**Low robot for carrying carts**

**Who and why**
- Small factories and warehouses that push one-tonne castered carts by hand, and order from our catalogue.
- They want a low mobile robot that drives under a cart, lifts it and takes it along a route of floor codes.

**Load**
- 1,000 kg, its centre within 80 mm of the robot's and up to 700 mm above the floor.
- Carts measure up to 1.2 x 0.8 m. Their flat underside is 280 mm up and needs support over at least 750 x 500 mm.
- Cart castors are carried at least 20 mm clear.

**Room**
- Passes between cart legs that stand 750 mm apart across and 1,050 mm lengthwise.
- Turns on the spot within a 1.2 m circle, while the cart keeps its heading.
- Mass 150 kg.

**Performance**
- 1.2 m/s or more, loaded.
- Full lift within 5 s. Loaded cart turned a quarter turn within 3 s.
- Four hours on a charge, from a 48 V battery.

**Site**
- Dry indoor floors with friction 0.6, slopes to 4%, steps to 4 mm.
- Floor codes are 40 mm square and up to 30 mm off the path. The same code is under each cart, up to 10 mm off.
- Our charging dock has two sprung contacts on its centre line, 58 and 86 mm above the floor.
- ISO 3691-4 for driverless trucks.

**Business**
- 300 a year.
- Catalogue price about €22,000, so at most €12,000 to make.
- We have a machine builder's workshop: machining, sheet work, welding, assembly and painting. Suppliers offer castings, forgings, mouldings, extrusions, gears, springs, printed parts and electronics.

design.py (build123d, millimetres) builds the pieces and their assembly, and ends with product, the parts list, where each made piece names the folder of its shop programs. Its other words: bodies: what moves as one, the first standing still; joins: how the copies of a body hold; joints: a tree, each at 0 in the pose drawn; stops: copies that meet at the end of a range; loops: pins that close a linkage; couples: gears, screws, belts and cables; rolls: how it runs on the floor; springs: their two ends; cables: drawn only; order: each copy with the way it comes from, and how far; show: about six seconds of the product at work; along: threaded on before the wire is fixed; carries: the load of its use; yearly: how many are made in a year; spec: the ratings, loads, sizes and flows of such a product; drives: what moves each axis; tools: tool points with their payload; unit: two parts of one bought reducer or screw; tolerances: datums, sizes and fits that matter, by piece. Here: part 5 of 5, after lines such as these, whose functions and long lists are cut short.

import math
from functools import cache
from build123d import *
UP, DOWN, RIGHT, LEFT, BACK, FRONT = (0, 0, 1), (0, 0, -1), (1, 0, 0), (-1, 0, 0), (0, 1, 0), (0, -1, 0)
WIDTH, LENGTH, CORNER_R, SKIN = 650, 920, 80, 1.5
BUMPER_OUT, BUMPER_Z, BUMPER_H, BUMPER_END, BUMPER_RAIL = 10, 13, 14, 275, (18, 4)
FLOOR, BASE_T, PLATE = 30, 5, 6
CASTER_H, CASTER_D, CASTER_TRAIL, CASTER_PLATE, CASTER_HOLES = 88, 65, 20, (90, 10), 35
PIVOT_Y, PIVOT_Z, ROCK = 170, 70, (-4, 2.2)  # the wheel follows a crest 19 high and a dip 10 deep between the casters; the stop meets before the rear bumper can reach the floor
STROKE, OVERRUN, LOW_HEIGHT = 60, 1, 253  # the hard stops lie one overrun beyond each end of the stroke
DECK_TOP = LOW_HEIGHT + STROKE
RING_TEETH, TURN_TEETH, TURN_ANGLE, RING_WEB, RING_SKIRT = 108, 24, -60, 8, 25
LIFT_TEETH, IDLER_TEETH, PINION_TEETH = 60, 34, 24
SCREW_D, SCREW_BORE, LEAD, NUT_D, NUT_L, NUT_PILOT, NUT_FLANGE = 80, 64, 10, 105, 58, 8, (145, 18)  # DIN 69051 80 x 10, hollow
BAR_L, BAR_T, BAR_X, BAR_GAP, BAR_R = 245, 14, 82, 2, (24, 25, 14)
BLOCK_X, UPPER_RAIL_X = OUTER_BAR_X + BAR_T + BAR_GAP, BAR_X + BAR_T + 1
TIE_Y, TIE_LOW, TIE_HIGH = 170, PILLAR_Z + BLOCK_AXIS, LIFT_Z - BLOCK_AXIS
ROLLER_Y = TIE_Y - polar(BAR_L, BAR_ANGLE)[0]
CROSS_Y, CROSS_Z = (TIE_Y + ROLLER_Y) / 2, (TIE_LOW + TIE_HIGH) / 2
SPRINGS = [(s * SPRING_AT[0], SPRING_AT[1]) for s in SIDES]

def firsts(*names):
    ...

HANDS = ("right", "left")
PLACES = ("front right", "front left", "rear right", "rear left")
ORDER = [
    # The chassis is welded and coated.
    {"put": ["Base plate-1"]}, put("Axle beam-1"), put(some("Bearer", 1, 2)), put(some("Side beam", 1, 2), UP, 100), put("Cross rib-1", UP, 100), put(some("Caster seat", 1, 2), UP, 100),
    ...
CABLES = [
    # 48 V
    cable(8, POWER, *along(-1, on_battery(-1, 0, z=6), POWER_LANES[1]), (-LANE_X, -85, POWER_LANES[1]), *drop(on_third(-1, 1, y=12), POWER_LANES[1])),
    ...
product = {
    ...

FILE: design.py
    "stops": [
        *[{"joint": f"{hand} rocker", "at": angle, "between": [f"Caster pad-{k}", f"Side beam-{k}"]} for k, hand in enumerate(HANDS, 1) for angle in ROCK],
        {"joint": "lift", "at": OVERRUN, "between": firsts("Stop washer", "Ball nut")},
        {"joint": "lift", "at": -STROKE - OVERRUN, "between": firsts("Ball screw", "Ball nut")},
    ],
    "loops": [
        {"between": ["inner scissor", "outer scissor"], "at": [BAR_X + BAR_T, CROSS_Y, CROSS_Z], "axis": list(RIGHT)},
        {"between": ["lift", "inner scissor"], "type": "slot", "along": list(BACK), "at": [UPPER_RAIL_X + BAR_T / 2, ROLLER_Y, TIE_HIGH], "axis": list(RIGHT)},
        {"between": ["frame", "outer scissor"], "type": "slot", "along": list(BACK), "at": [BLOCK_X + BAR_T / 2, ROLLER_Y, TIE_LOW], "axis": list(RIGHT)},
    ],
    "couples": [
        {"follows": "lift nut", "drive": "lift", "ratio": -360 / LEAD, "between": firsts("Ball nut", "Ball screw"), "unit": True},
        {"follows": "idler", "drive": "lift nut", "ratio": -LIFT_TEETH / IDLER_TEETH, "between": firsts("Idler gear", "Lift gear")},
        {"follows": "lift pinion", "drive": "idler", "ratio": -IDLER_TEETH / PINION_TEETH, "between": firsts("Lift pinion", "Idler gear")},
        {"follows": "turn pinion", "drive": "turntable", "ratio": -RING_TEETH / TURN_TEETH, "between": firsts("Turn pinion", "Ring gear")},
    ],
    "springs": [{"copy": f"Rocker spring-{k}", "from": ["frame", [*spot, FLOOR]], "to": [f"{hand} rocker", [*spot, CASTER_H]]} for k, (hand, spot) in enumerate(zip(HANDS, SPRINGS), 1)],
    "drives": [
        # 2.39 N m x 18 x 0.92
        *[{"joint": f"{hand} wheel", "by": [f"Wheel reducer-{k}", f"Wheel flange-{k}"], "rated": 39, "peak": 115, "speed": 955, "brake": True} for k, hand in enumerate(HANDS, 1)],
        # 1.27 N m x 25 x 0.92 on a 10 mm lead at 0.86; here and at the turntable the driver limits the peak
        # The brake sits on the motor's shaft, ahead of the reducer: 2 N m x 25 on that lead holds 31 kN.
        {"joint": "lift", "by": firsts("Lift reducer", "Lift motor shaft"), "rated": 15800, "peak": 30000, "speed": 20, "brake": True},
        # 1.27 N m x 180 x 0.88
        {"joint": "turntable", "by": firsts("Turn reducer", "Turn motor shaft"), "rated": 200, "peak": 400, "speed": 90, "brake": True},
    ],
    "tools": [{"on": "Deck-1", "at": [0, 0, DECK_TOP], "payload_kg": 1000}],
    "rolls": {"along": list(FRONT), "wheels": [*[[f"{hand} wheel", f"Tyre-{k}"] for k, hand in enumerate(HANDS, 1)], *[[f"{place} caster", f"Caster wheel-{k}"] for k, place in enumerate(PLACES, 1)]]},
    "carries": [{"on": ["Deck mat-1"], "newtons": 9810}],
    # Each pair is screwed together, and its two dowel holes are reamed through both to the press size; the upper piece's are then opened to the slip size. The two are marked and stay a pair.
    "tolerances": {"together": [["Ring gear", "Deck"], ["Gear plate", "Pillar"]]},
    "cables": CABLES,
    "order": ORDER,
    "show": [
        {"move": {"lift": -STROKE}, "seconds": 1},
        {"move": {"roll": 500}, "seconds": 1.2},
        {"move": {"lift": 0}, "seconds": 1.2},
        {"light": True, "seconds": 0.3},
        {"move": {"turntable": 180}, "seconds": 2},
        {"move": {"roll": 0}, "seconds": 1.2},
    ],
    "spec": {"size": [WIDTH + 2 * BUMPER_OUT, LENGTH + 2 * BUMPER_OUT, DECK_TOP], "grams": 150000, "volts": 48, "run_hours": 4},
}
